**Kick-off: bench vacuum pump**

Laboratories that run drying ovens and freeze dryers, or back a high-vacuum pump, keep asking us for a small pump that stands on the bench. We will build an oil-sealed, two-stage rotary vane vacuum pump, 3,000 a year.

**Performance.** The inlet stage must sweep at least 1.8 L/s at motor speed. With the inlet closed, total pressure must fall to 0.02 mbar or lower. The pump starts with its inlet at atmosphere and runs continuously in rooms at 5 to 40 °C, with its oil no hotter than 80 °C. Damp loads are common, so water vapour must pass through without collecting in the oil. If the power fails, oil must not be drawn into the customer's vacuum line.

**Motor.** We already buy a 370 W, 1,400 rpm single-phase motor for 220 V, 50 Hz, and it is to be used here. It is IEC frame 71 B14: 70 mm spigot, four M6 on an 85 mm circle, shaft 14 x 30 mm with a 5 mm key. It weighs 7 kg, measures 138 mm across and reaches 216 mm behind its flange. It turns anticlockwise, seen on the shaft end. The cord takes a GB 1002 plug, 10 A.

**Connections.** Customers push on a 30 mm vacuum hose at the inlet and a 24 mm hose at the exhaust. Both ports are closed for transport.

**Size and handling.** The pump, with its port closures and without its cord, must fit a bay 520 mm long, 160 mm wide and 280 mm high, and the closures must come off inside that height. It may weigh 23 kg at most, and one person must be able to lift it by one hand. The user must see the oil level, and change the oil without taking the pump apart.

**Cost.** Works cost is to stay under €300, with tooling spread over 15,000 pumps.

---

**What 1,400 rpm asks of the pump**

The motor makes 23.3 turns a second, so 1.8 L/s needs 77 cm³ a turn if I drive directly. A belt would let the pump run slower, but the motor then has to lie beside or above it. The motor is 138 mm across and the pump's core comes out near 88 mm wide and 100 mm high. Side by side that is 226 mm against a limit of 160. Stacked it is 238 mm before feet and inlet spigot, which take it past 280. So motor, coupling and pump stand in one line, 1:1.

I take a 74 mm bore and a 64 mm rotor whose axis lies 5 mm above the bore's. With two vanes, each trapped room has a section of 883 mm² at its largest, after taking off the vanes. Two rooms a turn over 50 mm of length give 88 cm³, or 2.06 L/s. The second stage has the same section and is 20 mm long, so it sweeps 35 cm³.

At high inlet pressure the second stage cannot take the other 53 cm³, so a relief reed lets it into the tank. That is 1.2 L/s through an 8 mm port with about 1 mm of lift, 48 m/s on average.

Motor torque is 370 W / 146.6 rad/s = 2.5 Nm. Ideal isothermal compression peaks at 101,300 Pa / e x 0.00206 m³/s = 77 W, which leaves most of the motor for friction and cold oil.

**A gap of 0.03 mm that nobody has to machine**

Where the rotor nearly touches the bore, only an oil film parts inlet from outlet. I want about 0.03 mm there. One body bored for everything would have to hold it by tolerances alone. The bore (H6) and the rotor (h6) can each widen the gap by 0.0095 mm, and 0.01 mm of position error widens it further or closes a third of it.

So the core is a stack of five grey iron pieces: front cover, first stator, centre plate, second stator, rear cover. With its outer end open, each stator is set on a 0.04 mm feeler and held by two M4 screws of its own. The covers are then centred on the journals, clamped by four M6 x 130 tie screws, and reamed together with the stators for dowels. This costs fitter's time, but no bore needs an exact position relative to the bearings. The castings share one outline, with 2 mm of stock on the faces, which are ground where iron meets iron. Iron keeps its shape and runs well under oil.

The rotors are 42CrMo4, turned, slotted and ground. A tongue 5.9 mm wide on the first drives a 6 mm fork in the second, between the two centre bushes. One bar on the first drum gives 0.1 MPa x 64 x 50 mm = 320 N, or about 160 N a journal. The shorter bush carries that over about 9 mm, so at 1.1 MPa and 1.17 m/s. Porous bronze takes it, as the product of 1.3 MPa m/s is under its usual limit of about 1.75, and bought bushes serve the cost aim better than rolling bearings.

The vanes are phenolic laminate. A first-stage vane weighs about 9 g and presses on the bore with some 5 N at speed. Steel would press nearly six times as hard. Two springs between opposite vanes add about 3.5 N each and keep contact during starting. The vane moves 10 mm and still has 12.5 mm in its slot when fully out.

**Holding two heavy ends in line**

The motor weighs 7 kg. The core is under 8 kg, even counted as solid iron of 88 x 90 x 136 mm. On a common bed, each would need feet and shimming. Instead I hang both on one bracket, whose 70 mm and 40 mm registers are bored in line. It is sand cast in A356, because 3,000 a year of a boxy part with a 63 x 108 mm window does not need a die. The window gives access to the coupling. Left open, it would also let a hand reach the jaws at 1,400 rpm, so a guard of 1.5 mm steel is screwed over each side. Its slots are 5 mm wide, as is the gap it leaves beside the pump wall. Both are too narrow for a finger, and the jaws turn 39 mm behind the guard.

The bracket stands on two sawn steel tubes, 40 x 20 x 2 mm, with bought rubber feet. The coupling hubs are sintered, with jaws and keyway along the pressing direction. The rubber spider between them has 0.6 mm of float at each face, so the motor cannot push on a rotor that has only 0.06 mm of end play. A glass-filled nylon handle sits on the bracket, between the heavy ends.

**Oil where it is wanted, and nowhere else**

The tank closes over the core from behind. It is die cast in A380: the side walls are 3.5 to 4.2 mm, eight fins a side stand 12 mm out, and the draft runs along the fins. Spread over 15,000 tanks, the die is the cheaper way to get thin fins, so here the cost aim decides. Four pads on the bracket stop the tank's lugs and leave 1.2 mm for a 1.5 mm gasket.

Both reeds lie in wells 5 mm deep, joined by a gutter that exhausted oil keeps full. At two thirds of the sight glass the charge is 0.56 L and stands 8.5 mm over the reeds. The reeds are 0.2 mm spring strip, and each rolls onto a stop of 65 mm radius: 190,000 x 0.2 / (2 x 65) = 292 MPa.

All bearing oil enters through one brass nozzle with a 1 mm jet, then runs along a gallery in the keel. An impeller on the shaft's end swirls the tank oil, which lifts a paddle on a hinged arm and with it a rubber head off the jet. When the shaft stops, the arm falls and suction holds the head shut, to keep the tank from draining into the vacuum line.

For damp gas, a knob on the roof admits air past a spring-loaded ball into the second stage. The vapour then leaves through the reed before it condenses.

The inlet pipe screws straight into the first stator, so hose loads bypass the tank. A plate and gasket close the roof around it. The exhaust leaves through a turned steel can filled with bought wire mesh, which returns the mist. Fill plug, drain plug and sight glass are all reached from outside.

**Order of assembly**

1. Press bushes and seals into the plates. Build each stage on the centre plate and set its gap.
2. Add covers, tie screws and dowels, then valve arm, impeller, reeds, stops and baffle.
3. Fit rails and handle to the bracket, screw on the core, and add hub and spider.
4. Fit the motor with its hub, screw the guards over the window, and connect the cord.
5. Lay the inlet O-ring and the ballast ring, spring and ball in their seats, then slide on the tank. Screw in inlet pipe and ballast tube, then close the roof with plates, can and fill plug.

**Check against the brief**

- Swept flow, 1.8 L/s: met, 2.06 L/s.
- 0.02 mbar: to be tested. I aim for 0.013.
- Start at atmosphere, and from 5 °C: to be tested.
- Oil at 80 °C in a 40 °C room: missed so far, and a weak spot. The tank has about 0.16 m² of surface. At 10 W/m²K and 40 K it sheds only some 65 W in still air, so it leans on the motor fan's draught. Compression alone can bring 77 W, before friction, so before release a fan must be added on the coupling, and the window's guards must carry hoods, within the bay's 160 mm, that turn its air round the bracket's pump wall and along the fins. The model still lacks the hoods and the fan, whose blades and air path have to be worked out together. Whether the largest fan that the window can hold is enough is to be tested at the measured shaft power, of which it takes a little itself.
- Water vapour: to be tested.
- No oil drawn back: to be tested. The paddle must overcome about 0.25 N of suction on the jet's seat.
- Motor, plug and hose sizes: met. The bracket has the 70 mm register and four M6 clearance holes on an 85 mm circle, the hub a 14 mm bore for the 5 mm key, and the cord a GB 1002 plug for 10 A. The spigots measure 30 and 24 mm.
- Ports closed for transport: met, by a rubber cap on each, bored 0.8 mm under its spigot.
- Bay: met, 468 x 140 x 253 mm with caps on, against 520 x 160 x 280. The exhaust cap needs 24.5 mm of lift, which reaches 278 of the 280 mm.
- Mass: met as drawn, 20.6 kg, or 21 kg with its oil, against 23 kg. The fan and hoods still to come must stay within the difference.
- One-hand lift: a handle is there; its strength at four times the weight, about 830 N, is to be tested before release, as IEC 61010-1 asks.
- Oil level and oil change from outside: met, with the sight glass and an M12 drain plug in the tank's end and an M16 fill plug in its roof.
- €300: not costed. Prices for pieces, work and tooling must be added up before release. Direct drive, bronze bushes, sawn rails, sintered hubs and the die-cast tank serve it.

I accept some trade-offs. The bare iron inside needs a trap ahead of it for corrosive, dusty or very wet gas. How wet a load may be without one stays open: the ballast's vapour limit must be worked out, and customers asked whether it covers their ovens and dryers. There is no switch; the plug does that job. To reach vanes or reeds, the inlet pipe and ballast tube must come out before the tank slides off. Spider and shaft seals are wear parts.

design.py (build123d, millimetres) builds the pieces and their assembly, and ends with product, the parts list, where each made piece names the folder of its shop programs. Its other words: bodies: what moves as one, the first standing still; joins: how the copies of a body hold; joints: a tree, each at 0 in the pose drawn; after: joints that move first; holds_by: the pair that keeps a setting, or hand, or load; loose: taken away before the rest moves; flexible: thin and springy; stops: copies that meet at the end of a range; followers: pushed along until they touch; springs: their two ends; cables: drawn only; order: each copy with the way it comes from, and how far; show: about six seconds of the product at work; comes_out: pulls right out; along: threaded on before the wire is fixed; limbs: a latch, tab or flap that bends as part of its piece; yearly: how many are made in a year; spec: the ratings, loads, sizes and flows of such a product; harnesses: wires and cables with their ends, holds and runs, cut to length; fills: oil, gas, sand, potting or vacuum in a vessel, not drawn; tolerances: datums, sizes and fits that matter, by piece. Part 1 of 3:

FILE: design.py
from functools import cache
from math import copysign, cos, radians, sin, sqrt, tan

from build123d import *


# Pieces on the shaft line have z along the shaft, x across the pump and y up from the shaft.
AXIS = 105  # shaft over the floor
TOP, BASE, HALF = 84, -73, 63  # outline of bracket and tank flange
PITCH = {3: 0.5, 4: 0.7, 5: 0.8, 6: 1, 10: 1, 12: 1.5, 16: 1.5, 22: 1.5}
# Blind threads: depth of tap and of drill
TANK_TAP, BASE_TAP, SIGHT_TAP, CORE_TAP, VALVE_TAP, BALLAST_TAP = (13, 17), (14, 17), (6, 7), (11.5, 13), (9.5, 12), (14, 16)
REED_TAP, STATOR_TAP, INLET_TAP, RISER_TAP = (8, 10), (9, 13), 11.5, 7.5
CLEAR = {3: 3.4, 4: 4.5, 5: 5.5, 6: 6.6}
UP, DOWN = (Align.CENTER, Align.CENTER, Align.MIN), (Align.CENTER, Align.CENTER, Align.MAX)


def polar(r, *angles):
    return [(r * cos(radians(a)), r * sin(radians(a))) for a in angles]


# Base
RAIL_W, RAIL_H, RAIL_WALL, RAIL_R, RAIL_L, MITRE = 40, 20, 2, 3, 270, 30
RAIL_X, RAIL_Y, FOOT_X, FOOT_H = -37, 50, 120, 12
BOLTS_X = (-70.5, -8.5)
FOOT_SEAT, BOLT_WAY = 3.4, 14  # the base bolts clamp the rail's top wall through spacers
PLUG_HEAD, PLUG_DEEP, PLUG_WALL = 3, 10, 1.8

# Bracket and handle
BRACKET_L, MOTOR_WALL, PUMP_WALL = 79, 8.4, 4.4
WINDOW_W, WINDOW_H, WINDOW_R, WINDOW_AT = 63, 108, 10, (7.5, -37.5)
MOTOR_SPIGOT, MOTOR_SCREWS = 70, polar(42.5, 45, 135, 225, 315)  # IEC 60072 frame 71 B14
MOTOR_SEAT, CORE_SEAT, SEAT_W = 98, 68, 12  # faced for the screw heads
CORE_SPIGOT, SPIGOT_L, CORE_SCREWS = 40, 10, polar(27, 45, 135, 225, 315)
HANDLE_X, HANDLE_SPAN, HANDLE_H, POST, GRIP_Z = -55, 100, 44, (18, 14.5), 37
INSERT_D, INSERT_L, GRIP_WALL, GRIP_SLOT, GRIP_RIB, POST_DRAFT = 9, 12.7, 2.8, 5, 2.4, 0.6
STEP_R, STEP_L = 5, 16  # the pump wall is set back beside the window
STOP_PAD = 11  # the tank's lugs land on four pads, which set the squeeze of its gasket
BASE_BOLTS = [(side * RAIL_Y, x) for side in (-1, 1) for x in BOLTS_X]
HANDLE_SCREWS = [(side * HANDLE_SPAN / 2, HANDLE_X) for side in (-1, 1)]
CEILING = WINDOW_AT[0] + WINDOW_H / 2
WINDOW_GUARD, GUARD_SLOT, GUARD_PITCH = (73, 133, 1.5), (48, 5), 10  # slots too narrow for a finger
WINDOW_SCREWS, WINDOW_TAP = [(x, y) for x in (-27.5, 16.5) for y in (-60.5, 60.5)], (8, 10)  # from the window's middle, clear of the other threads

# Tank
TANK_L, TANK_HALF, TANK_FLOOR, LUG_T, RIM_T, RIM_HALF = 166, 51, -69, 9.3, 6, 58
WALL, ROOF, END_WALL, PAD_T = 3.5, 4, 4, 7
DRAFT_OUT, DRAFT_IN, RIM_STOCK, ROOF_STOCK = 0.52, 0.75, 0.5, 1.8
FINS, FIN_PITCH, FIN_MID, FIN_ROOT, FIN_TIP = 8, 16, 8, 6.6, 4
FIN_END = FIN_PITCH * (FINS - 1) / 2
TANK_SCREWS = [(x, y) for x in (-57, 57) for y in (78, -59)]
LUG_POCKETS = [(x, y) for x in (-56.5, 56.5) for y in (69, -50.5, -67.5)]
GASKET_T, SEAL_T, SQUEEZED = 1.5, 1, 0.8  # flat rubber is drawn free, and fitted at 80%
TANK_X = GASKET_ROOM = GASKET_T * SQUEEZED
SIGHT_Y, SIGHT_D, SIGHT_RING_D, SIGHT_RING_T, SIGHT_SCREWS = 41, 21, 42, 3, polar(17, 90, 210, 330)
GLASS_D, GLASS_T, GLASS_SEAT = 27, 3, 27.4
GLASS_DEEP = GLASS_T + 2 * GASKET_ROOM
DRAIN_Y, DRAIN_L = -56, 12  # boss

# Fittings on the tank's roof: places along and across the pump, heights over the roof
INLET, CAN, BALLAST, FILL = (36.5, -16), (82, 21), (121, 27), (146, -27)
PLATE_T = 3
INLET_D, INLET_H, INLET_PLATE_D, INLET_SCREWS = 30, 54, 60, polar(20, 90, 270)  # spigot for 30 mm vacuum hose
CAN_D, CAN_H, CAN_SCREWS = 50, 36, polar(19, 90, 270)
CAN_WALL, CAN_LID, EXHAUST_D, EXHAUST_BORE, EXHAUST_H = 2, 3, 24, 19, 25
CAN_GROOVE = (CAN_D - 6.4, CAN_D + 0.4)  # keeps the can's gasket under its rim
BALLAST_D, BALLAST_H, BALLAST_PLATE, BALLAST_SCREWS = 14, 18, (37, 22), polar(12, 90, 270)
KNOB_D, KNOB_H, KNOB_Z, KNOB_DEEP, KNOB_VENT_Z = 18, 19.5, 4, 15.6, 7.5
KNOB_SEAL, SEAL_ROOM, NOSE_L = (7.3, 2), 7, 7
KNOB_SEAL_Z = KNOB_Z + KNOB_DEEP - KNOB_SEAL[1]  # the skirt lands on the tube's shoulder when the nose has sunk 0.4 into the seal
FILL_THREAD, FILL_COLLAR, FILL_H = 9, 2.5, 11.5
INLET_CAP_DEEP, EXHAUST_CAP_DEEP = 21, 24.5
ROOF_HOLES = [(INLET, INLET_D + 2, INLET_SCREWS, 3), (CAN, 22, CAN_SCREWS, 4), (BALLAST, BALLAST_D + 2, BALLAST_SCREWS, 3)]

# Coupling
HUB_D, BOSS_D, BOSS_L, HUB_L, JAW_L, JAW_IN, ARM_W, SPIDER_T, SPIDER_X = 48, 30, 15, 23, 9.5, 24, 7, 9.5, -52
END_FLOAT = 0.6  # at each face of the spider, so that the motor cannot push on the rotor
DRIVE_D, KEY_W, KEY_L, KEY_DEEP, KEY_HIGH, SET_SCREW_Z = 14, 5, 16, 3, 2.3, 8  # key to DIN 6885

# Pump core: the first stage sweeps 88 cm3 a turn and the second 35
BORE_D, ROTOR_D, SHAFT_D, PLAY = 74, 64, 16, 0.03
OFFSET = (BORE_D - ROTOR_D) / 2
FRONT_T, FIRST_L, CENTRE_T, SECOND_L, REAR_T = 16, 50, 26, 20, 24
CENTRE_X = FRONT_T + FIRST_L
SECOND_X = CENTRE_X + CENTRE_T
REAR_X = SECOND_X + SECOND_L
CORE_END = REAR_X + REAR_T
CORE_HALF, CORE_TOP, CORE_BOTTOM, IRON_STOCK = 44, 41, -49, 2
TIES, DOWELS, DOWEL_D, DOWEL_L = [(-37, 20), (37, 20), (36, -41), (-36, -41)], [(-37, -30), (37, -30)], 6, 20
# With its outer end open, each stator is set on a 0.04 feeler at the sealing line and screwed to the centre plate.
# The covers are then centred on the journals, clamped, and reamed together with the stators for their dowels.
STATOR_SCREWS, STATOR_SINK = [(-35, 34), (25, -42)], (8, 7)
PIN_GRIP, PIN_IN, DOWEL_SLIP = 0.01, 8, DOWEL_D + 0.01  # the dowels stay in the stators when a cover is drawn off
BUSH_GRIP, BUSH_SUNK = 0.04, 0.3  # bushes are sold over size inside and out, and close to 16 on the stepped mandrel that presses them in
BUSH_L, CENTRE_BUSH_L, SPIGOT_R = 16, 10, (CORE_SPIGOT - PLAY) / 2
# All oil enters at the nozzle; a gallery in the keel takes it to a plugged riser under each bearing.
KEEL_W, KEEL_Y, GALLERY, GALLERY_D, RISER_Z, SEAL_FEED, SEAL_FEED_D = 14, -59, (0, -48), 4.5, 8, (0, -13), 2
GALLERY_END = RISER_Z + 3
BUSH_D, LIP_SEAL_D, LIP_SEAT = 22, 30, 7.5  # DIN 3760 seals 16 x 30 x 7
CORE_RING, INLET_RING, CORD, RING_DEEP, GROOVE_W, INLET_SEAT = 65, 21, 2.5, 1.9, 3.4, 27  # O-rings
SUCTION, DELIVERY = -1, 1  # sides of the sealing line
PORT_X, PORT_Y, PORT_D, PORT_DEEP, MOUTH_Y, PASSAGE_D, VALVE_X, VALVE_D = 17, 27, 12, 8, 29, 9, 15, 8
PORT_TAIL = (21.5, 22)  # the ports run out where the crescent is 2 wide
PASSAGE_Y, PASSAGE_L, PASSAGE_TAP, PASSAGE_MOUTH = 31, CORE_HALF + PORT_X, 12, (PASSAGE_D + 1, CENTRE_T / 2 + 5)
INLET_Z, SCOOP, SCOOP_D, SCOOP_W = INLET[0] - FRONT_T, (-16, 5.5), 40, 8  # keeps the inlet open until the room is largest
VALVE_Z, BAFFLE_Z, REED_SCREW, BAFFLE_SCREW = 9, 7, 32, -27  # z from the centre plate
# Each reed lies in a well that keeps it from turning. A gutter joins the wells, and the exhausted oil keeps both full at any level in the tank.
WELL_Y, WELL_W, WELL_X, GUTTER_W, GUTTER_DEEP = 36, 11.4, 9, 6, 3
BALLAST_Z, BALLAST_PORT_Y, CHECK_DEEP, BALL_D = BALLAST[0] - REAR_X, 18.5, 20, 5
CHECK_D, AIR_WAY, BALLAST_PORT = 5, (3, CORE_TOP - BALLAST_PORT_Y + 1.5), 2
# A groove under each rotor's face meters its oil: 0.5 ml/s to the first stage, where the inlet is cut off, and 1.5 to the second.
OIL_WAY, METER_W, METER_R, METER_END, METER_DEEP = 3, 1.5, 45, (33.5, 5), {DELIVERY: 0.4, SUCTION: 0.6}
SLOT_W, SLOT_FLOOR, VANE_H, PIN_D, PIN_L, PIN_DEEP, SPRING_HOLE = 6, 9, 22.5, 2.5, 43.5, 8, 4.5
SPRING_SPAN = {FIRST_L: 30, SECOND_L: 10}
VANE_PLAY = 0.05  # in the slot; a vane is as long as its drum
VANE_T, PIN_HOLE = SLOT_W - VANE_PLAY, PIN_D + 0.2
JOINT_R, TONGUE_W, TONGUE_L, FORK_L = 7.5, 5.9, 5, 4.8  # tongue and fork turn in the oil between the two centre bushes
STUB_D, STUB_FLATS, STUB_L, IMPELLER_X = 10, 7, 1.3, 149
DRIVE_Z = SPIDER_X + SPIDER_T + END_FLOAT - FRONT_T  # drive end of the first rotor
KEY_Z = DRIVE_Z + HUB_L / 2
JOURNAL_R, ROTOR_R = (SHAFT_D - PLAY) / 2, ROTOR_D / 2 - PLAY
TONGUE_END, FORK_END, STUB_Z = FIRST_L + (CENTRE_T + TONGUE_L) / 2, 0.5 - (CENTRE_T + TONGUE_L) / 2, IMPELLER_X - SECOND_X
POSE = 60  # angle of the vane slots

# Valves in the oil
REED_T, REED_W, REED_L, STOP_T, STOP_FLAT, REED_LIFT = 0.2, WELL_W - 0.4, REED_SCREW - VALVE_X, 1.5, 5.5, 10
STOP_R = 65  # the reed rolls onto this curve at 300 MPa
STOP_ARC, REED_KNEE = radians(REED_LIFT) * (STOP_R - STOP_T / 2), STOP_FLAT + STOP_R * tan(radians(REED_LIFT / 2))
SHEET_T, SHEET_R = 1, 1.5
BAFFLE_L, BAFFLE_FOOT, BAFFLE_H, BAFFLE_ROOF, BAFFLE_EDGE = 53, 20, 14, 56, 7
BAFFLE_SPAN = CENTRE_T + 2 * BAFFLE_Z
IMPELLER_T, IMPELLER_R, IMPELLER_HUB, SPOKE_W, BLADE_W, BLADE_H = 1.5, 23, 18, 6, 8, 10
GUARD, GUARD_L, GUARD_W, GUARD_EDGE, GUARD_SCREWS = (CORE_END - 5, -13), 31, 62, 5, (-12, 12)
NOZZLE, NOZZLE_D, NOZZLE_SHANK, NOZZLE_L, NOZZLE_FLAT, JET_D, JET_Z = (0, -26), 8, (6, 8), 10, 3.1, 1, 5
LAND_D, LAND_Y = 1.8, 3.6  # a raised seat round the jet, which the wide flat head shuts wherever it lands
NOZZLE_DEEP, SHANK_R = NOZZLE_SHANK[1] + JET_Z + 1.5, (NOZZLE_SHANK[0] + 0.025) / 2  # press fit
HEAD_D, HEAD_T, HEAD_STEM = 6, 1.5, 3
PIVOT_D, KNUCKLE_R, KNUCKLE_TURN, ARM_L, ARM_STRIP, PADDLE, ARM_LIFT = 5, 2.55, 270, 62, 9.5, (19, 25), 6
ARM_Y = NOZZLE[1] + LAND_Y + HEAD_T
PIVOT = (-22, ARM_Y - KNUCKLE_R)
STOP_PIN_D, STOP_REACH, REAMED = 4, 44, 9
STOP_PIN = (Pos(*PIVOT) * Rot(Z=ARM_LIFT) * Pos(STOP_REACH, KNUCKLE_R + SHEET_T + STOP_PIN_D / 2)).position
RING_SEAT = (BALLAST_D + 0.5, 0.9)  # the ballast tube squeezes a fibre ring of 1 in it
TUBE_L, TUBE_FOOT, TUBE_BORE, BALL_ROOM = TOP - CORE_TOP + BALLAST_H, 11.5, 4, (6, 6)
TUBE_FLATS, FLATS_L = 11, 2.5  # for a spanner; the plate hides them
BALL_Z = BALL_ROOM[1] - TUBE_FOOT - sqrt(BALL_D ** 2 - TUBE_BORE ** 2) / 2


def drum(length):
    return [(JOURNAL_R, PLAY), (ROTOR_R, PLAY), (ROTOR_R, length - PLAY), (JOURNAL_R, length - PLAY)]


def vane_back(angle):
    """From the rotor's axis to the back of a vane whose tip touches the bore."""
    tip = SLOT_W / 2
    return sqrt((BORE_D / 2 - tip) ** 2 - (OFFSET * cos(radians(angle))) ** 2) - OFFSET * sin(radians(angle)) + tip - VANE_H


# Springs: wire, outside, active coils, free length, fitted length
VANE_SPRING = (0.5, 4, 26, 36, vane_back(POSE) + vane_back(POSE + 180))
KNOB_SPRING = (0.6, 8.4, 3.5, 15, KNOB_SEAL_Z - KNOB_Z - NOSE_L)
CHECK_SPRING = (0.3, 4.5, 8, 14, CHECK_DEEP + BALL_Z - BALL_D / 2 + 0.9)

# Round outlines (radius, z), from the foot; the pipes' shoulders lie on z = 0
PIPE_L, PIPE_FOOT, PIPE_BORE, PIPE_MOUTH, SCREEN_DEEP = TOP - CORE_TOP + INLET_H, 9, 17, 24, 20
SOCKET_L = 12  # the inlet pipe is tightened to 30 Nm by a hexagon key in its bore
SCREEN_H, CLIP_D, CLIP_T, CLIP_SLOT = 4, 25.2, 1.2, 1.3  # circlip to DIN 472
CLIP_Z = PIPE_L - SCREEN_DEEP + SCREEN_H + 0.2
PIPE_GROOVE, GROOVE_D = 30, 28.8
PIPE = [(10, -PIPE_FOOT), (11, 1 - PIPE_FOOT), (11, -2.5), (9.9, -2.5), (9.9, 0), (INLET_D / 2 - 0.4, 0), (INLET_D / 2, 1),
        (INLET_D / 2, PIPE_L - 2), (INLET_D / 2 - 1, PIPE_L)]
SHOULDER_Z = TOP - CORE_TOP + KNOB_Z
NOSE_Z = SHOULDER_Z + NOSE_L
TUBE = [(4.3, -TUBE_FOOT), (5, 0.7 - TUBE_FOOT), (5, -2), (4.25, -2), (4.25, 0), (BALLAST_D / 2, 0), (BALLAST_D / 2, SHOULDER_Z - 1),
        (BALLAST_D / 2 - 0.5, SHOULDER_Z), (4.25, SHOULDER_Z), (4.25, SHOULDER_Z + 2), (5, SHOULDER_Z + 2), (5, NOSE_Z - 0.6), (4.4, NOSE_Z),
        (3, NOSE_Z), (3, TUBE_L - 0.2), (2.8, TUBE_L)]
KNOB = [(7, 0), (7, 4.5), (8, 5.5), (8, 9), (KNOB_D / 2, 10), (KNOB_D / 2, KNOB_H - 1), (KNOB_D / 2 - 1, KNOB_H)]  # the knurl is drawn plain
INLET_CAP, EXHAUST_CAP = [(17.5, 0), (17.5, 19), (18, 19.5), (18, 24.5)], [(14.5, 0), (14.5, 24), (17, 24), (17, 28)]
MIST_CAN = [(CAN_D / 2, 0), (CAN_D / 2, CAN_H - 1), (CAN_D / 2 - 1, CAN_H), (EXHAUST_D / 2, CAN_H),
            (EXHAUST_D / 2, CAN_H + EXHAUST_H - 1.5), (EXHAUST_D / 2 - 0.8, CAN_H + EXHAUST_H)]
FIRST_ROTOR = [(DRIVE_D / 2 - 0.5, DRIVE_Z), (DRIVE_D / 2, DRIVE_Z + 0.5), (DRIVE_D / 2, DRIVE_Z + HUB_L), (JOURNAL_R - 0.5, DRIVE_Z + HUB_L),
               (JOURNAL_R, DRIVE_Z + HUB_L + 1.5), *drum(FIRST_L), (JOURNAL_R, FIRST_L + CENTRE_BUSH_L - 0.2),
               (JOINT_R, FIRST_L + CENTRE_BUSH_L + 0.3), (JOINT_R, TONGUE_END - 0.5), (JOINT_R - 0.5, TONGUE_END)]
SECOND_ROTOR = [(JOINT_R - 0.5, FORK_END), (JOINT_R, FORK_END + 0.5), (JOINT_R, -CENTRE_BUSH_L), (JOURNAL_R, 0.5 - CENTRE_BUSH_L), *drum(SECOND_L),
                (JOURNAL_R, STUB_Z - 2.5), (JOURNAL_R - 1, STUB_Z), (STUB_D / 2, STUB_Z), (STUB_D / 2, STUB_Z + STUB_L)]
OIL_NOZZLE = [(NOZZLE_SHANK[0] / 2 - 0.3, -NOZZLE_SHANK[1]), (SHANK_R, 1 - NOZZLE_SHANK[1]), (SHANK_R, 0),
              (NOZZLE_D / 2, 0), (NOZZLE_D / 2, NOZZLE_L)]

# Motor, from its flange
FRAME_D, FRAME_FROM, FRAME_TO, FIN_D, MOTOR_FINS, COWL_D, MOTOR_L = 121, -27, -160, 134, 30, 138, 216
BOX_Y, BOX_Z, BOX_L, BOX_W, BOX_H, GLAND_H = 66, -74, 110, 80, 37, 20
LID_SCREWS = [(x, y) for x in (-51, 51) for y in (-36, 36)]
SHELF_SCREWS, FIN_BEVEL = [(x, z) for x in (-35, 35) for z in (-84, -34)], 5
LID_EAVES, LID_RIDGE, LID_SEAT = 5, 10, 2
LUGS, COWL_SCREWS, COWL_SCREW_Z, COWL_RIM = (30, 150, 270), (90, 210, 330), -155, -147
TERMINAL, EARTH, CORD_D = (2, -16, 9), (2, 12, 4), 6
PLUG_AT, PLUG_BODY = Location((-262, -109, 15), (90, 0, 0)), 17
PLUG_TAIL = (10, -3, -15)


def over(y, *places):
    """Places (x, z) on a face that looks up from the shaft."""
    return Locations(*[Location((x, y, z), (-90, 0, 0)) for x, z in places])


def on(z, *places):
    return Locations(*[(x, y, z) for x, y in places])


def under(z, *places):
    return Locations(*[Location((x, y, z), (180, 0, 0)) for x, y in places])


def bore(d, depth):
    Cylinder(d / 2, depth, align=DOWN, mode=Mode.SUBTRACT)


def tapped(d, depth, drilled):
    bore(d, depth)
    bore(d - PITCH[d], drilled)


def reamed(d, grip=0):
    bore(d - grip, REAMED)
    bore(d - 0.2, REAMED + 1)


def inside_corners(edges):
    return [edge for edge in edges if edge.is_interior]


def turned(outline, inside=0):
    with BuildPart() as piece:
        with BuildSketch(Plane.XZ):
            Polygon((inside / 2, outline[0][1]), *outline, (inside / 2, outline[-1][1]), align=None)
        revolve(axis=Axis.Z)
    return piece.part


def socketed(outline, across, deep, inside=0):
    with BuildPart() as piece:
        add(turned(outline, inside))
        with BuildSketch(Plane.XY.offset(outline[-1][1])):
            RegularPolygon(across / 2, 6, major_radius=False)
        extrude(amount=-deep, mode=Mode.SUBTRACT)
    return piece.part


def flat(outline, thickness):
    with BuildPart() as piece:
        extrude(outline, thickness)
    return piece.part


def disc(d, hole=0, screws=(), flats=0):
    with BuildSketch() as outline:
        Circle(d / 2)
        if flats:
            Rectangle(flats, d + 2, mode=Mode.INTERSECT)
        if hole:
            Circle(hole / 2, mode=Mode.SUBTRACT)
        for place in screws:
            with Locations(place):
                Circle(CLEAR[3] / 2, mode=Mode.SUBTRACT)
    return outline.sketch


def make_ring(inside, outside, thickness):
    return flat(disc(outside, inside), thickness)


def mitre_plane(x, side=1):
    return Plane((side * x, 0, 0), (0, 1, 0), (side * cos(radians(MITRE)), 0, sin(radians(MITRE))))


def make_rail():
    with BuildPart() as rail:
        with BuildSketch(Plane.YZ):
            RectangleRounded(RAIL_W, RAIL_H, RAIL_R)
            RectangleRounded(RAIL_W - 2 * RAIL_WALL, RAIL_H - 2 * RAIL_WALL, RAIL_R - RAIL_WALL, mode=Mode.SUBTRACT)
        extrude(amount=RAIL_L, both=True)
        for side in (1, -1):
            split(bisect_by=mitre_plane(RAIL_L / 2, side), keep=Keep.BOTTOM)
        with under(-RAIL_H / 2, *[(x - RAIL_X, 0) for x in BOLTS_X]):
            bore(BOLT_WAY, RAIL_WALL)
            bore(CLEAR[6], RAIL_H)
        with under(-RAIL_H / 2, (-FOOT_X, 0), (FOOT_X, 0)):
            bore(CLEAR[5], RAIL_WALL)
    return rail.part


def make_rail_plug():
    wide, high, reach = RAIL_W - 2 * RAIL_WALL - 1, RAIL_H - 2 * RAIL_WALL - 1, PLUG_DEEP + RAIL_H / 2
    ribs = [(side * y, side * z) for y, z in ((-11, high / 2 - 1), (0, high / 2 - 1), (11, high / 2 - 1), (wide / 2 - 1, 0)) for side in (-1, 1)]
    with BuildPart() as plug:
        with BuildSketch(Plane.YZ.offset(-PLUG_DEEP)):
            RectangleRounded(wide, high, 2)
        extrude(amount=reach, taper=-1)
        with Locations(*[Location((-z * tan(radians(MITRE)), y, z), (0, 90, 0)) for y, z in ribs]):
            Cone(1.7, 1.9, 12)  # ribs, squeezed 0.3 by the tube
        with BuildSketch(Plane.YZ.offset(-PLUG_DEEP)):
            RectangleRounded(wide - 2 * PLUG_WALL, high - 2 * PLUG_WALL, 1.5)
        extrude(amount=reach, taper=1, mode=Mode.SUBTRACT)
        split(bisect_by=mitre_plane(0), keep=Keep.BOTTOM)
        for x, less in ((0, 0), (PLUG_HEAD, 0.2)):
            with BuildSketch(mitre_plane(x)):
                RectangleRounded(RAIL_W - less, RAIL_H / cos(radians(MITRE)) - less, RAIL_R)
        loft()
        fillet(plug.faces().sort_by_distance((0, 0, 0))[0].edges(), 0.6)
    return plug.part


def window(reach):
    with BuildPart() as room:
        with BuildSketch(Plane.YZ), Locations(WINDOW_AT):
            RectangleRounded(WINDOW_H, WINDOW_W, WINDOW_R)
        extrude(amount=reach, both=True)
    return room.part


def make_bracket():
    with BuildPart() as bracket:
        with on(0, (0, (TOP + BASE) / 2)):
            Box(2 * HALF, TOP - BASE, BRACKET_L, align=DOWN)
        add(window(HALF), mode=Mode.SUBTRACT)
        with BuildSketch(), Locations((0, WINDOW_AT[0])), GridLocations(2 * (RIM_HALF + STEP_R), 0, 2, 1):
            SlotOverall(WINDOW_H - 2, 2 * STEP_R, rotation=90)
        extrude(amount=-STEP_L, mode=Mode.SUBTRACT)
        with under(MOTOR_WALL - BRACKET_L, (0, 0)):
            bore(MOTOR_SEAT, SEAT_W)
        with on(-PUMP_WALL, (0, 0)):
            bore(CORE_SEAT, SEAT_W)
        with under(-BRACKET_L, (0, 0)):
            CounterSinkHole(MOTOR_SPIGOT / 2, MOTOR_SPIGOT / 2 + 0.5, MOTOR_WALL, 90)
        with under(-BRACKET_L, *MOTOR_SCREWS):
            bore(CLEAR[6], MOTOR_WALL)
        CounterSinkHole(CORE_SPIGOT / 2, CORE_SPIGOT / 2 + 0.5, PUMP_WALL, 90)
        with on(0, *CORE_SCREWS):
            bore(CLEAR[6], PUMP_WALL)
        with on(TANK_X, *TANK_SCREWS):
            Cylinder(STOP_PAD / 2, TANK_X, align=DOWN)
            tapped(6, *TANK_TAP)
        with over(TOP, *HANDLE_SCREWS):
            bore(CLEAR[6], TOP - CEILING)
        with Locations(*[Location((side * HALF, WINDOW_AT[0] + y, WINDOW_AT[1] + x), (0, 90 * side, 0))
                         for side in (-1, 1) for x, y in WINDOW_SCREWS]):
            tapped(4, *WINDOW_TAP)
        with Locations(*[Location((x, BASE, z), (90, 0, 0)) for x, z in BASE_BOLTS]):
            tapped(6, *BASE_TAP)
    return bracket.part


def make_window_guard():
    """Keeps hands off the coupling."""
    with BuildSketch() as outline:
        RectangleRounded(WINDOW_GUARD[0], WINDOW_GUARD[1], 5)
        with GridLocations(0, GUARD_PITCH, 1, 10):
            SlotOverall(*GUARD_SLOT, mode=Mode.SUBTRACT)
        with Locations(*WINDOW_SCREWS):
            Circle(CLEAR[4] / 2, mode=Mode.SUBTRACT)
    return flat(outline.sketch, WINDOW_GUARD[2])


def post_hole(z):
    return INSERT_D / 2 - z * tan(radians(POST_DRAFT))


def make_handle():
    with BuildPart() as handle:
        with BuildSketch(Plane.XY.offset(GRIP_Z)):
            RectangleRounded(POST[0], HANDLE_SPAN + POST[1], 3.2)
        extrude(amount=HANDLE_H - GRIP_Z, taper=1)
        fillet(handle.edges().group_by(Axis.Z)[-1], 2.8)
        with BuildSketch(Plane.XY.offset(GRIP_Z)), GridLocations(0, HANDLE_SPAN, 1, 2):
            RectangleRounded(*POST, 3.2)
        extrude(amount=-GRIP_Z, taper=POST_DRAFT)
        with BuildSketch(Plane.XZ) as belly:
            with Locations((0, GRIP_Z)):
                Rectangle(POST[0] - 0.2, 7, align=(Align.CENTER, Align.MAX))
            fillet(belly.vertices().group_by(Axis.Y)[0], 6.5)
        extrude(amount=HANDLE_SPAN / 2 - 4, both=True)
        with BuildSketch(Plane.XY.offset(HANDLE_H - GRIP_WALL)), GridLocations(GRIP_SLOT + GRIP_RIB, 0, 2, 1):  # cored from below
            RectangleRounded(GRIP_SLOT, HANDLE_SPAN - POST[1] - 0.5, 1)
        extrude(amount=-POST[1], taper=-1, mode=Mode.SUBTRACT)
        with under(0, (0, -HANDLE_SPAN / 2), (0, HANDLE_SPAN / 2)):
            Cone(post_hole(HANDLE_H - GRIP_WALL), post_hole(0), HANDLE_H - GRIP_WALL, align=DOWN, mode=Mode.SUBTRACT)
    return handle.part


def tank_flange(top):
    with BuildSketch() as outline:
        with Locations((0, FIN_MID)):
            Rectangle(2 * RIM_HALF, 2 * FIN_END)
        for low, high in ((BASE, FIN_MID - FIN_END), (FIN_MID + FIN_END, top)):
            with Locations((0, (low + high) / 2)):
                Rectangle(2 * HALF, high - low)
    return outline.sketch


def tank_mouth():
    low, high = TANK_FLOOR + WALL, TOP - ROOF
    with BuildSketch() as outline:
        with Locations((0, (low + high) / 2)):
            RectangleRounded(2 * (TANK_HALF - WALL), high - low, 4)
        with Locations((0, FIN_MID)), GridLocations(2 * (TANK_HALF - 5.5), 2 * FIN_END + 4, 2, 2):
            Circle(5)  # the outer fins are cored from inside
    return outline.sketch


def tank_casting():
    rim, inner = Plane.XY.offset(-RIM_STOCK), TANK_L - END_WALL
    side = [(x, FIN_MID - FIN_END + k * FIN_PITCH + y) for k in range(FINS)
            for x, y in ((TANK_HALF, -FIN_ROOT / 2), (HALF, -FIN_TIP / 2), (HALF, FIN_TIP / 2), (TANK_HALF, FIN_ROOT / 2))]
    blend = [(TANK_HALF + 5, FIN_END + 3), (TANK_HALF, FIN_END + 10)]  # the outer fins run into the wall
    side = [(TANK_HALF, TANK_FLOOR), *[(x, FIN_MID - y) for x, y in blend[::-1]], *side[1:-1], *[(x, FIN_MID + y) for x, y in blend],
            (TANK_HALF, TOP + ROOF_STOCK)]
    with BuildPart() as tank:
        with BuildSketch(rim):
            Polygon(*side, *[(-x, y) for x, y in side[::-1]], align=None)
        extrude(amount=TANK_L + RIM_STOCK)
        draft(tank.faces() - tank.faces().filter_by(Plane.XY), rim, DRAFT_OUT)
        fillet(inside_corners(tank.edges().filter_by(lambda edge: edge.length > TANK_L)), 0.8)
        flange = tank_flange(TOP + ROOF_STOCK)
        extrude(rim * flange, RIM_T + RIM_STOCK, taper=1.5)
        with BuildSketch(rim):  # lugs
            add(flange)
            with Locations((0, FIN_MID)):
                Rectangle(2 * HALF, 2 * FIN_END, mode=Mode.SUBTRACT)
                Rectangle(2 * (TANK_HALF - WALL), 4 * FIN_END, mode=Mode.SUBTRACT)
        extrude(amount=LUG_T + RIM_STOCK, taper=1.5)
        with on(-RIM_STOCK, *TANK_SCREWS, *LUG_POCKETS):
            Cone(3, 2.5, RIM_T + 1, align=UP, mode=Mode.SUBTRACT)
        room = extrude(rim * tank_mouth(), inner + RIM_STOCK, taper=DRAFT_IN, mode=Mode.PRIVATE).solid()
        add(room.fillet(1.5, room.edges().group_by(Axis.Z)[-1]), mode=Mode.SUBTRACT)
        with BuildSketch(Plane.XY.offset(inner)), Locations((0, SIGHT_Y)):  # pad and bosses behind glass and drain
            Circle(GLASS_SEAT / 2 + 4)
        extrude(amount=END_WALL - PAD_T, taper=5)
        with on(TANK_L - DRAIN_L, (0, DRAIN_Y)):
            Cone(9, 9.3, DRAIN_L - END_WALL, align=UP)
            Cone(5, 4.7, DRAIN_L - 2.5, align=UP, mode=Mode.SUBTRACT)
        with on(inner, (0, SIGHT_Y)), Locations(*SIGHT_SCREWS):
            Cone(3, 3.5, 5.5, align=DOWN)
        with on(TANK_L, (0, SIGHT_Y)):
            Cone(GLASS_SEAT / 2 - 0.7, GLASS_SEAT / 2 - 0.3, GLASS_DEEP - 0.5, align=DOWN, mode=Mode.SUBTRACT)
    return tank.part


def on_roof(place, pattern=((0, 0),)):
    return [(place[1] + y, place[0] + x - TANK_X) for x, y in pattern]


def make_tank():
    with BuildPart() as tank:
        add(tank_casting())
        split(bisect_by=Plane.XY)
        split(bisect_by=Plane.XZ.offset(-TOP))
        with under(0, *TANK_SCREWS):
            bore(CLEAR[6], LUG_T)
        for place, d, screws, size in ROOF_HOLES:
            with over(TOP, *on_roof(place)):
                bore(d, PAD_T)
            with over(TOP, *on_roof(place, screws)):
                bore(size, PAD_T)
        with over(TOP - SEAL_T, *on_roof(CAN)):
            add(make_ring(*CAN_GROOVE, SEAL_T), mode=Mode.SUBTRACT)
        with over(TOP, *on_roof(FILL)):
            bore(16, PAD_T)
        with on(TANK_L, (0, SIGHT_Y)):
            bore(SIGHT_D, PAD_T)
            bore(GLASS_SEAT, GLASS_DEEP)
            with Locations(*SIGHT_SCREWS):
                tapped(3, *SIGHT_TAP)
        with on(TANK_L, (0, DRAIN_Y)):
            bore(12, DRAIN_L)
    return tank.part


def make_tank_gasket():
    with BuildSketch() as outline:
        add(tank_flange(TOP))
        add(tank_mouth(), mode=Mode.SUBTRACT)
        notch = STOP_PAD + 0.6
        for x, y in TANK_SCREWS:
            up = notch * (y > 0)
            with Locations((x + copysign(notch / 2, x), y + up / 2)):
                RectangleRounded(2 * notch, notch + up, 5, mode=Mode.SUBTRACT)
    return flat(outline.sketch, GASKET_T)


def make_sight_ring():
    return flat(disc(SIGHT_RING_D, SIGHT_D, SIGHT_SCREWS), SIGHT_RING_T)


def make_sight_gasket():
    return make_ring(SIGHT_D, GLASS_SEAT - 0.4, GASKET_T)


def make_inlet_pipe():
    with BuildPart() as pipe:
        add(socketed(PIPE, PIPE_BORE, SCREEN_DEEP + SOCKET_L, PIPE_BORE))
        with on(PIPE_L, (0, 0)):
            bore(PIPE_MOUTH, SCREEN_DEEP)
        with on(CLIP_Z + CLIP_SLOT, (0, 0)):
            bore(CLIP_D, CLIP_SLOT)
        with on(PIPE_L - PIPE_GROOVE, (0, 0)):
            add(make_ring(GROOVE_D, INLET_D, 2), mode=Mode.SUBTRACT)
    return pipe.part


def make_inlet_plate():
    return flat(disc(INLET_PLATE_D, INLET_D + 1, INLET_SCREWS), PLATE_T)


def make_inlet_gasket():
    return flat(disc(INLET_PLATE_D - 2, INLET_D - 1, INLET_SCREWS), SEAL_T)


def rubber_cap(outline, spigot, deep):
    with BuildPart() as cap:
        add(turned(outline))
        fillet(cap.edges().filter_by(GeomType.CIRCLE).group_by(Axis.Z)[-1], 1)
        with under(0, (0, 0)):
            bore(spigot - 0.8, deep)
    return cap.part


def make_inlet_cap():
    return rubber_cap(INLET_CAP, INLET_D, INLET_CAP_DEEP)


def make_exhaust_cap():
    return rubber_cap(EXHAUST_CAP, EXHAUST_D, EXHAUST_CAP_DEEP)


def make_mist_can():
    with BuildPart() as can:
        add(turned(MIST_CAN, EXHAUST_BORE))
        with under(0, (0, 0)):
            bore(CAN_D - 2 * CAN_WALL, CAN_H - CAN_LID)
        with on(CAN_H, *CAN_SCREWS):
            bore(CLEAR[4], CAN_LID)
    return can.part


def make_can_gasket():
    return make_ring(CAN_D - 6, CAN_D, SEAL_T)


def make_ballast_tube():
    with BuildPart() as tube:
        add(turned(TUBE, TUBE_BORE))
        with on(SHOULDER_Z, (0, 0)), GridLocations(0, BALLAST_D + TUBE_FLATS, 1, 2):
            Box(BALLAST_D, BALLAST_D, FLATS_L, align=DOWN, mode=Mode.SUBTRACT)
        with under(-TUBE_FOOT, (0, 0)):
            bore(*BALL_ROOM)
    return tube.part


def make_ballast_knob():
    with BuildPart() as knob:
        add(turned(KNOB))
        with under(0, (0, 0)):
            tapped(10, KNOB_VENT_Z + 2, KNOB_DEEP - KNOB_SEAL[1])
            bore(SEAL_ROOM, KNOB_DEEP)
        with over(KNOB_D / 2, (0, KNOB_VENT_Z)):
            bore(BALLAST_PORT, KNOB_D / 2)  # air inlet
    return knob.part


def make_knob_seal():
    return make_ring(0, *KNOB_SEAL)


def make_ballast_plate():
    return flat(disc(BALLAST_PLATE[0], BALLAST_D + 2, BALLAST_SCREWS, BALLAST_PLATE[1]), PLATE_T)


def make_ballast_gasket():
    return flat(disc(BALLAST_PLATE[0] - 1, BALLAST_D - 1, BALLAST_SCREWS, BALLAST_PLATE[1]), SEAL_T)


def make_fill_plug():
    with BuildPart() as plug:
        add(turned([(7, -FILL_THREAD), (8, 1 - FILL_THREAD), (8, 0), (14, 0), (14, FILL_COLLAR)]))
        with BuildSketch(Plane.XY.offset(FILL_COLLAR)):
            RegularPolygon(9.5, 6, major_radius=False)
        extrude(amount=FILL_H - FILL_COLLAR, taper=1)
        with on(-FILL_THREAD, (0, 0)):
            Cone(5.8, 5.5, FILL_THREAD + FILL_H - FILL_COLLAR, align=UP, mode=Mode.SUBTRACT)
        fillet(inside_corners(plug.edges().filter_by(Plane.XY)), 0.6)
    return plug.part


def make_fill_washer():
    return make_ring(16, 27, SEAL_T)


def spider_outline(centre, arm, outside):
    with BuildSketch() as outline:
        Circle(centre / 2)
        with PolarLocations(0, 3, 30, 180):
            Rectangle(2 * outside, arm)
        Circle(outside / 2, mode=Mode.INTERSECT)
    return outline.sketch


def jaw_outline():
    with BuildSketch() as outline:
        for angle in (0, 120, 240):
            Polygon(*polar(5, angle), *polar(HUB_D, angle - 30, angle + 30), align=None)
        Circle(HUB_D / 2, mode=Mode.INTERSECT)
        add(spider_outline(JAW_IN, ARM_W, HUB_D + 2), mode=Mode.SUBTRACT)
    return outline.sketch


def keyed_bore(d=DRIVE_D):
    with BuildSketch() as outline:
        Circle(d / 2)
        Rectangle(DRIVE_D / 2 + KEY_HIGH, KEY_W, align=(Align.MIN, Align.CENTER))
    return outline.sketch


def make_hub():
    with BuildPart() as hub:
        add(turned([(BOSS_D / 2, 0), (BOSS_D / 2, BOSS_L), (HUB_D / 2, BOSS_L), (HUB_D / 2, HUB_L)]))
        extrude(Pos(Z=HUB_L) * jaw_outline(), JAW_L)
        extrude(keyed_bore(), HUB_L, mode=Mode.SUBTRACT)
        with Locations(Location((BOSS_D / 2, 0, SET_SCREW_Z), (0, 90, 0))):
            bore(5, BOSS_D / 2)
    return hub.part


def make_spider():
    with BuildPart() as spider:
        extrude(spider_outline(JAW_IN - 0.6, ARM_W, HUB_D - 0.6), SPIDER_T)
        chamfer(spider.edges().filter_by(Plane.XY), 0.8)
        Hole(DRIVE_D / 2 + 1)
    return spider.part


def iron_block(thickness):
    """A plate of the core as cast, parted in the middle, with stock on both faces and on top."""
    with BuildPart() as block:
        with BuildSketch(Plane.XY.offset(thickness / 2)) as outline:
            with Locations((0, CORE_BOTTOM)):
                Rectangle(2 * CORE_HALF, CORE_TOP + IRON_STOCK - CORE_BOTTOM, align=(Align.CENTER, Align.MIN))
            fillet(outline.vertices().group_by(Axis.Y)[0], 8)
            with Locations((0, KEEL_Y)):
                Rectangle(KEEL_W, -KEEL_Y, align=(Align.CENTER, Align.MIN))
            fillet([corner for corner in outline.vertices() if corner.Y > CORE_TOP or abs(corner.X) < KEEL_W], 3)
        extrude(amount=thickness / 2 + IRON_STOCK, both=True, taper=1)
    return block.part


def core_plate(thickness):
    with BuildPart() as plate:
        add(iron_block(thickness))
        with Locations((0, CORE_TOP, 0)):
            Box(4 * CORE_HALF, 4 * CORE_HALF, thickness, align=(Align.CENTER, Align.MAX, Align.MIN), mode=Mode.INTERSECT)
    return plate.part


def bearing_plate(thickness, riser_z, *bosses):
    with BuildPart() as plate:
        add([core_plate(thickness), *bosses])
        Hole(BUSH_D / 2)
        with Locations(Location((0, KEEL_Y, riser_z), (90, 0, 0))):
            tapped(5, RISER_TAP, -KEEL_Y)
    return plate.part


def bush_lead_in():
    Cone(BUSH_D / 2 - 0.5, BUSH_D / 2 + 0.5, 1, align=DOWN, mode=Mode.SUBTRACT)


def meter_ends(side):
    return [NOZZLE, (side * METER_END[0], METER_END[1])][::side]


def meter_groove(side):
    with BuildSketch() as outline:
        with BuildLine(mode=Mode.PRIVATE):
            path = RadiusArc(*meter_ends(side), -METER_R)
        SlotArc(path, METER_W)
    return flat(outline.sketch, METER_DEEP[side])


def make_front_cover():
    with BuildPart() as cover:
        add(bearing_plate(FRONT_T, RISER_Z, turned([(SPIGOT_R - 0.5, -SPIGOT_L), (SPIGOT_R, 0.5 - SPIGOT_L), (SPIGOT_R, 0)])))
        with under(-SPIGOT_L, (0, 0)):
            CounterSinkHole(LIP_SEAL_D / 2, LIP_SEAL_D / 2 + 0.5, LIP_SEAT, 90)
        with on(FRONT_T, (0, 0)):
            bush_lead_in()
        with on(FRONT_T, GALLERY):
            bore(GALLERY_D, GALLERY_END)
        with on(RISER_Z, SEAL_FEED):
            bore(SEAL_FEED_D, RISER_Z + SPIGOT_L)  # floods the seal's lip
        add(make_ring(CORE_RING, CORE_RING + 2 * GROOVE_W, RING_DEEP), mode=Mode.SUBTRACT)
        with under(0, *CORE_SCREWS):
            tapped(6, *CORE_TAP)
        with under(0, *TIES):
            bore(6, FRONT_T)
        with under(0, *DOWELS):
            bore(DOWEL_SLIP, FRONT_T)
    return cover.part


def port_ends(side):
    return [Vector(side * x, y) for x, y in (PORT_TAIL, (PORT_X, PORT_Y))]


def stator(length, inner, *sides):
    """inner: z of the face that lies on the centre plate."""
    valve_z, outer = abs(inner - VALVE_Z), under if inner else on
    with BuildPart() as ring:
        add(core_plate(length))
        with on(length, (0, -OFFSET)):
            bore(BORE_D, length)
        with BuildSketch(Plane.XY.offset(inner)):
            for tail, head in map(port_ends, sides):
                SlotCenterPoint((tail + head) / 2, head, PORT_D)
        extrude(amount=PORT_DEEP, both=True, mode=Mode.SUBTRACT)
        with on(length, *TIES):
            bore(CLEAR[6], length)
        with on(length, GALLERY):
            bore(GALLERY_D, length)
        with outer(length - inner, *STATOR_SCREWS):
            bore(CLEAR[4], length)
            bore(*STATOR_SINK)
        with outer(length - inner, *DOWELS):
            reamed(DOWEL_D, PIN_GRIP)
        with BuildSketch(Plane.XZ.offset(-CORE_TOP)), Locations(((WELL_X + REED_SCREW) / 2, valve_z)):
            SlotCenterToCenter(REED_SCREW - WELL_X, WELL_W)
        extrude(amount=CORE_TOP - WELL_Y, mode=Mode.SUBTRACT)
        with over(CORE_TOP, (WELL_X, inner)):
            Box(GUTTER_W, 2 * VALVE_Z, GUTTER_DEEP, align=DOWN, mode=Mode.SUBTRACT)
        with over(WELL_Y, (VALVE_X, valve_z)):
            bore(VALVE_D, WELL_Y)
        with over(WELL_Y, (REED_SCREW, valve_z)):
            tapped(4, *REED_TAP)
        with over(CORE_TOP, (BAFFLE_SCREW, abs(inner - BAFFLE_Z))):
            tapped(4, *VALVE_TAP)
    return ring.part


def make_first_stator():
    with BuildPart() as ring:
        add(stator(FIRST_L, FIRST_L, DELIVERY))
        with on(INLET_Z, SCOOP):
            Cylinder(SCOOP_D / 2, SCOOP_W, mode=Mode.SUBTRACT)
        with over(CORE_TOP, (INLET[1], INLET_Z)):
            tapped(22, INLET_TAP, CORE_TOP)
            bore(INLET_SEAT, RING_DEEP)
    return ring.part


def make_second_stator():
    return stator(SECOND_L, 0, SUCTION, DELIVERY)


def make_centre_plate():
    with BuildPart() as plate:
        add(bearing_plate(CENTRE_T, CENTRE_T / 2))
        with on(CENTRE_T, *TIES):
            bore(CLEAR[6], CENTRE_T)
        with on(CENTRE_T, GALLERY):
            bore(GALLERY_D, CENTRE_T)
        for face, z, side in ((under, 0, DELIVERY), (on, CENTRE_T, SUCTION)):
            with face(z, (side * PORT_X, MOUTH_Y)):
                bore(*PASSAGE_MOUTH)
            with face(z, *STATOR_SCREWS):
                tapped(4, *STATOR_TAP)
            with face(z, (0, 0)):
                bush_lead_in()
        with under(0, NOZZLE):
            bore(OIL_WAY, CENTRE_T / 2)
        add(meter_groove(DELIVERY), mode=Mode.SUBTRACT)
        with over(CORE_TOP, (WELL_X, CENTRE_T / 2)):
            Box(GUTTER_W, CENTRE_T, GUTTER_DEEP, align=DOWN, mode=Mode.SUBTRACT)
        with Locations(Location((CORE_HALF, PASSAGE_Y, CENTRE_T / 2), (0, 90, 0))):
            tapped(10, PASSAGE_TAP, PASSAGE_L)  # passage between the stages, plugged
            with on(-PASSAGE_L, (0, 0)):
                Cone(0, PASSAGE_D / 2, 0.3 * PASSAGE_D, align=DOWN, mode=Mode.SUBTRACT)
    return plate.part


def make_rear_cover():
    with BuildPart() as cover:
        add(bearing_plate(REAR_T, RISER_Z))
        with on(REAR_T, *TIES):
            bore(CLEAR[6], REAR_T)
        with on(REAR_T, *DOWELS):
            bore(DOWEL_SLIP, REAR_T)
        with on(REAR_T, (0, 0)):
            CounterSinkHole(LIP_SEAL_D / 2, LIP_SEAL_D / 2 + 0.5, LIP_SEAT, 90)
        with under(0, (0, 0)):
            bush_lead_in()
        with under(0, GALLERY):
            bore(GALLERY_D, GALLERY_END)
        with on(REAR_T, NOZZLE):
            reamed(NOZZLE_SHANK[0])
            bore(OIL_WAY, REAR_T)
        add(meter_groove(SUCTION), mode=Mode.SUBTRACT)
        with on(REAR_T, PIVOT):
            tapped(4, *VALVE_TAP)
        with on(REAR_T, (STOP_PIN.X, STOP_PIN.Y)):
            reamed(STOP_PIN_D, PIN_GRIP)
        with over(CORE_TOP, *[(GUARD[1] + y, GUARD[0] - REAR_X) for y in GUARD_SCREWS]):
            tapped(4, *VALVE_TAP)
        with over(CORE_TOP, (BALLAST[1], BALLAST_Z)):
            tapped(10, *BALLAST_TAP)
            bore(*RING_SEAT)
            bore(CHECK_D, CHECK_DEEP)
            bore(*AIR_WAY)
        with under(0, (BALLAST[1], BALLAST_PORT_Y)):
            bore(BALLAST_PORT, BALLAST_Z)
    return cover.part


def spring_places(length):
    return [(length + side * SPRING_SPAN[length]) / 2 for side in (-1, 1)]


def rotor(outline, length):
    with BuildPart() as piece:
        add(turned(outline))
        with PolarLocations(SLOT_FLOOR, 2):
            Box(ROTOR_D, SLOT_W, length, align=(Align.MIN, Align.CENTER, Align.MIN), mode=Mode.SUBTRACT)
        with Locations(*[Location((SLOT_FLOOR, 0, z), (0, 90, 0)) for z in spring_places(length)]):
            bore(SPRING_HOLE, 2 * SLOT_FLOOR)
    return piece.part


def make_first_rotor():
    with BuildPart() as piece:
        add(rotor(FIRST_ROTOR, FIRST_L))
        with BuildSketch(Plane.YZ.offset(DRIVE_D / 2)), Locations((0, KEY_Z)):
            SlotOverall(KEY_L, KEY_W, rotation=90)
        extrude(amount=-KEY_DEEP, mode=Mode.SUBTRACT)
        with on(TONGUE_END, (0, 0)), GridLocations(0, SHAFT_D + TONGUE_W, 1, 2):
            Box(SHAFT_D, SHAFT_D, TONGUE_L, align=DOWN, mode=Mode.SUBTRACT)
    return piece.part


def make_second_rotor():
    with BuildPart() as piece:
        add(rotor(SECOND_ROTOR, SECOND_L))
        with on(FORK_END, (0, 0)):
            Box(SHAFT_D, SLOT_W, FORK_L, align=UP, mode=Mode.SUBTRACT)
        with on(STUB_Z + STUB_L, (0, 0)):
            tapped(4, *VALVE_TAP)
            with GridLocations(0, STUB_D + STUB_FLATS, 1, 2):
                Box(STUB_D, STUB_D, STUB_L, align=DOWN, mode=Mode.SUBTRACT)
    return piece.part


def vane(length):
    with BuildPart() as piece:
        with BuildSketch(Plane.XY.offset(PLAY)):
            SlotOverall(2 * VANE_H, SLOT_W)
            Rectangle(ROTOR_D, VANE_T, align=(Align.MIN, Align.CENTER), mode=Mode.INTERSECT)
        extrude(amount=length - 2 * PLAY)
        with Locations(*[Location((0, 0, z), (0, -90, 0)) for z in spring_places(length)]):
            bore(PIN_HOLE, PIN_DEEP)
    return piece.part


def make_first_vane():
    return vane(FIRST_L)


def make_second_vane():
    return vane(SECOND_L)


def make_pin(d, length):
    with BuildPart() as pin:
        Cylinder(d / 2, length, align=UP)
        chamfer(pin.edges().filter_by(GeomType.CIRCLE), d / 10)
    return pin.part


def make_guide_pin():
    return make_pin(PIN_D, PIN_L)


def make_spring(wire, outside, coils, free, fitted):
    return make_ring(outside - 2 * wire, outside, fitted)


def reed_outline():
    with BuildSketch() as outline:
        with Locations((REED_L / 2, 0)):
            SlotCenterToCenter(REED_L, REED_W)
        Circle(CLEAR[4] / 2, mode=Mode.SUBTRACT)
    return outline.sketch


def make_reed():
    return flat(reed_outline(), REED_T)


def make_reed_stop():
    blank, centre = flat(reed_outline(), STOP_T), Axis((STOP_FLAT, 0, STOP_R), (0, -1, 0))
    tip = Pos(-STOP_ARC) * blank.split(Plane.YZ.offset(STOP_FLAT + STOP_ARC))
    with BuildPart() as stop:
        add(blank.split(Plane.YZ.offset(STOP_FLAT), Keep.BOTTOM))
        revolve(stop.faces().sort_by(Axis.X)[-1], centre, REED_LIFT)
        add(tip.rotate(centre, REED_LIFT))
    return stop.part


def make_baffle():
    wall, t = BAFFLE_FOOT - BAFFLE_EDGE, SHEET_T
    with BuildPart() as baffle:
        with BuildSketch(Plane.XZ) as section:
            Polygon((-BAFFLE_EDGE, 0), (wall + t, 0), (wall + t, BAFFLE_H - t), (wall + BAFFLE_ROOF, BAFFLE_H - t), (wall + BAFFLE_ROOF, BAFFLE_H),
                    (wall, BAFFLE_H), (wall, t), (-BAFFLE_EDGE, t), align=None)
            for x, y, r in ((wall, t, 0), (wall + t, BAFFLE_H - t, 0), (wall + t, 0, t), (wall, BAFFLE_H, t)):
                fillet(section.vertices().sort_by_distance((x, y))[0], SHEET_R + r)
        extrude(amount=BAFFLE_L / 2, both=True)
        with GridLocations(0, BAFFLE_SPAN, 1, 2):
            Hole(CLEAR[4] / 2)
    return baffle.part


def make_splash_guard():
    """Lies between the filler and the impeller."""
    with BuildSketch() as outline:
        with Locations((GUARD_L / 2 - GUARD_EDGE, 0)):
            RectangleRounded(GUARD_L, GUARD_W, 3)
        with Locations(*[(0, y) for y in GUARD_SCREWS]):
            Circle(CLEAR[4] / 2, mode=Mode.SUBTRACT)
    return flat(outline.sketch, SHEET_T)


def impeller_web():
    with BuildSketch() as web:
        Circle(IMPELLER_HUB / 2)
        with PolarLocations(IMPELLER_R / 2, 4):
            Rectangle(IMPELLER_R, SPOKE_W)
        add(disc(STUB_D + 0.2, flats=STUB_FLATS + 0.2), rotation=90, mode=Mode.SUBTRACT)
    return web.sketch


def make_impeller():
    outer = SHEET_R + IMPELLER_T
    with BuildPart() as blade:
        with BuildSketch(Plane.YZ.offset(IMPELLER_R)), Locations((SPOKE_W / 2, outer)):
            Circle(outer)
            Circle(SHEET_R, mode=Mode.SUBTRACT)
            Rectangle(outer, outer, align=(Align.MIN, Align.MAX), mode=Mode.INTERSECT)
            with Locations((SHEET_R, 0)):
                Rectangle(IMPELLER_T, BLADE_H - outer, align=Align.MIN)
        extrude(amount=-BLADE_W)
    with BuildPart() as impeller:
        extrude(impeller_web(), IMPELLER_T)
        with PolarLocations(0, 4):
            add(blade.part)
    return impeller.part


def arm_outline():
    with BuildSketch() as outline:
        Rectangle(ARM_L, ARM_STRIP, align=Align.MIN)
        with Locations((ARM_L, 0)):
            Rectangle(*PADDLE, align=(Align.MAX, Align.MIN))
        with Locations((NOZZLE[0] - PIVOT[0], ARM_STRIP / 2)):
            Circle(HEAD_STEM / 2, mode=Mode.SUBTRACT)
    return outline.sketch


def make_valve_arm():
    """Swirling oil lifts the paddle, and the head with it; at rest the arm falls and shuts the nozzle."""
    with BuildPart() as arm:
        extrude(Plane.XZ.offset(-KNUCKLE_R) * arm_outline(), -SHEET_T)
        revolve(arm.faces().sort_by(Axis.X)[0], Axis.Z, KNUCKLE_TURN)
    return arm.part


def make_valve_head():
    stem = HEAD_STEM / 2
    return turned([(HEAD_D / 2, -HEAD_T), (HEAD_D / 2, 0), (stem, 0), (stem, SHEET_T), (stem + 0.6, SHEET_T), (stem - 0.4, SHEET_T + 2)])

def make_oil_nozzle():
    with BuildPart() as nozzle:
        add(turned(OIL_NOZZLE))
        with Locations((0, NOZZLE_FLAT, 0)):
            Box(NOZZLE_D, NOZZLE_D, NOZZLE_L, align=(Align.CENTER, Align.MIN, Align.MIN), mode=Mode.SUBTRACT)
        with under(-NOZZLE_SHANK[1], (0, 0)):
            bore(OIL_WAY, NOZZLE_DEEP)
        with over(LAND_Y, (0, JET_Z)):
            Cylinder(LAND_D / 2, LAND_Y - NOZZLE_FLAT, align=DOWN)
            bore(JET_D, LAND_Y)
    return nozzle.part


# Bought parts
@cache
def make_cap_screw(length, d=6, head=10):
    with BuildPart() as screw:
        add(turned([(d / 2 - 0.6, -length), (d / 2, 0.6 - length), (d / 2, 0), (head / 2, 0), (head / 2, d - 0.6), (head / 2 - 0.5, d)]))
        with BuildSketch(Plane.XY.offset(d)):
            RegularPolygon((d - 1) / 2, 6, major_radius=False)
        extrude(amount=-0.55 * d, mode=Mode.SUBTRACT)
    return screw.part


@cache
def make_pan_screw(d, length):
    head, high = {3: (5.6, 2.4), 4: (8, 3.1), 5: (9.5, 3.7)}[d]
    with BuildPart() as screw:
        add(turned([(0.38 * d, -length), (d / 2, 0.12 * d - length), (d / 2, 0), (head / 2, 0), (head / 2, high)]))
        fillet(screw.edges().group_by(Axis.Z)[-1], 0.55 * high)
        with on(high, (0, 0)), PolarLocations(0, 2, 0, 180):
            Box(head / 2, d / 5, high / 2, align=DOWN, mode=Mode.SUBTRACT)
    return screw.part


def make_set_screw(d, length):
    return socketed([(d / 2 - 0.6, -length), (d / 2, 0.6 - length), (d / 2, 0)], d / 2, 0.4 * length)


def make_passage_plug():
    return socketed([(4.4, -8), (5, -7.4), (5, 0)], 5, 4)  # its 1:16 taper is drawn parallel


def make_drain_plug():
    return socketed([(5, -12), (6, -11), (6, -2.25), (4.8, -2.25), (4.8, 0), (8.5, 0), (8.5, 2.5), (8, 3)], 6, 7)
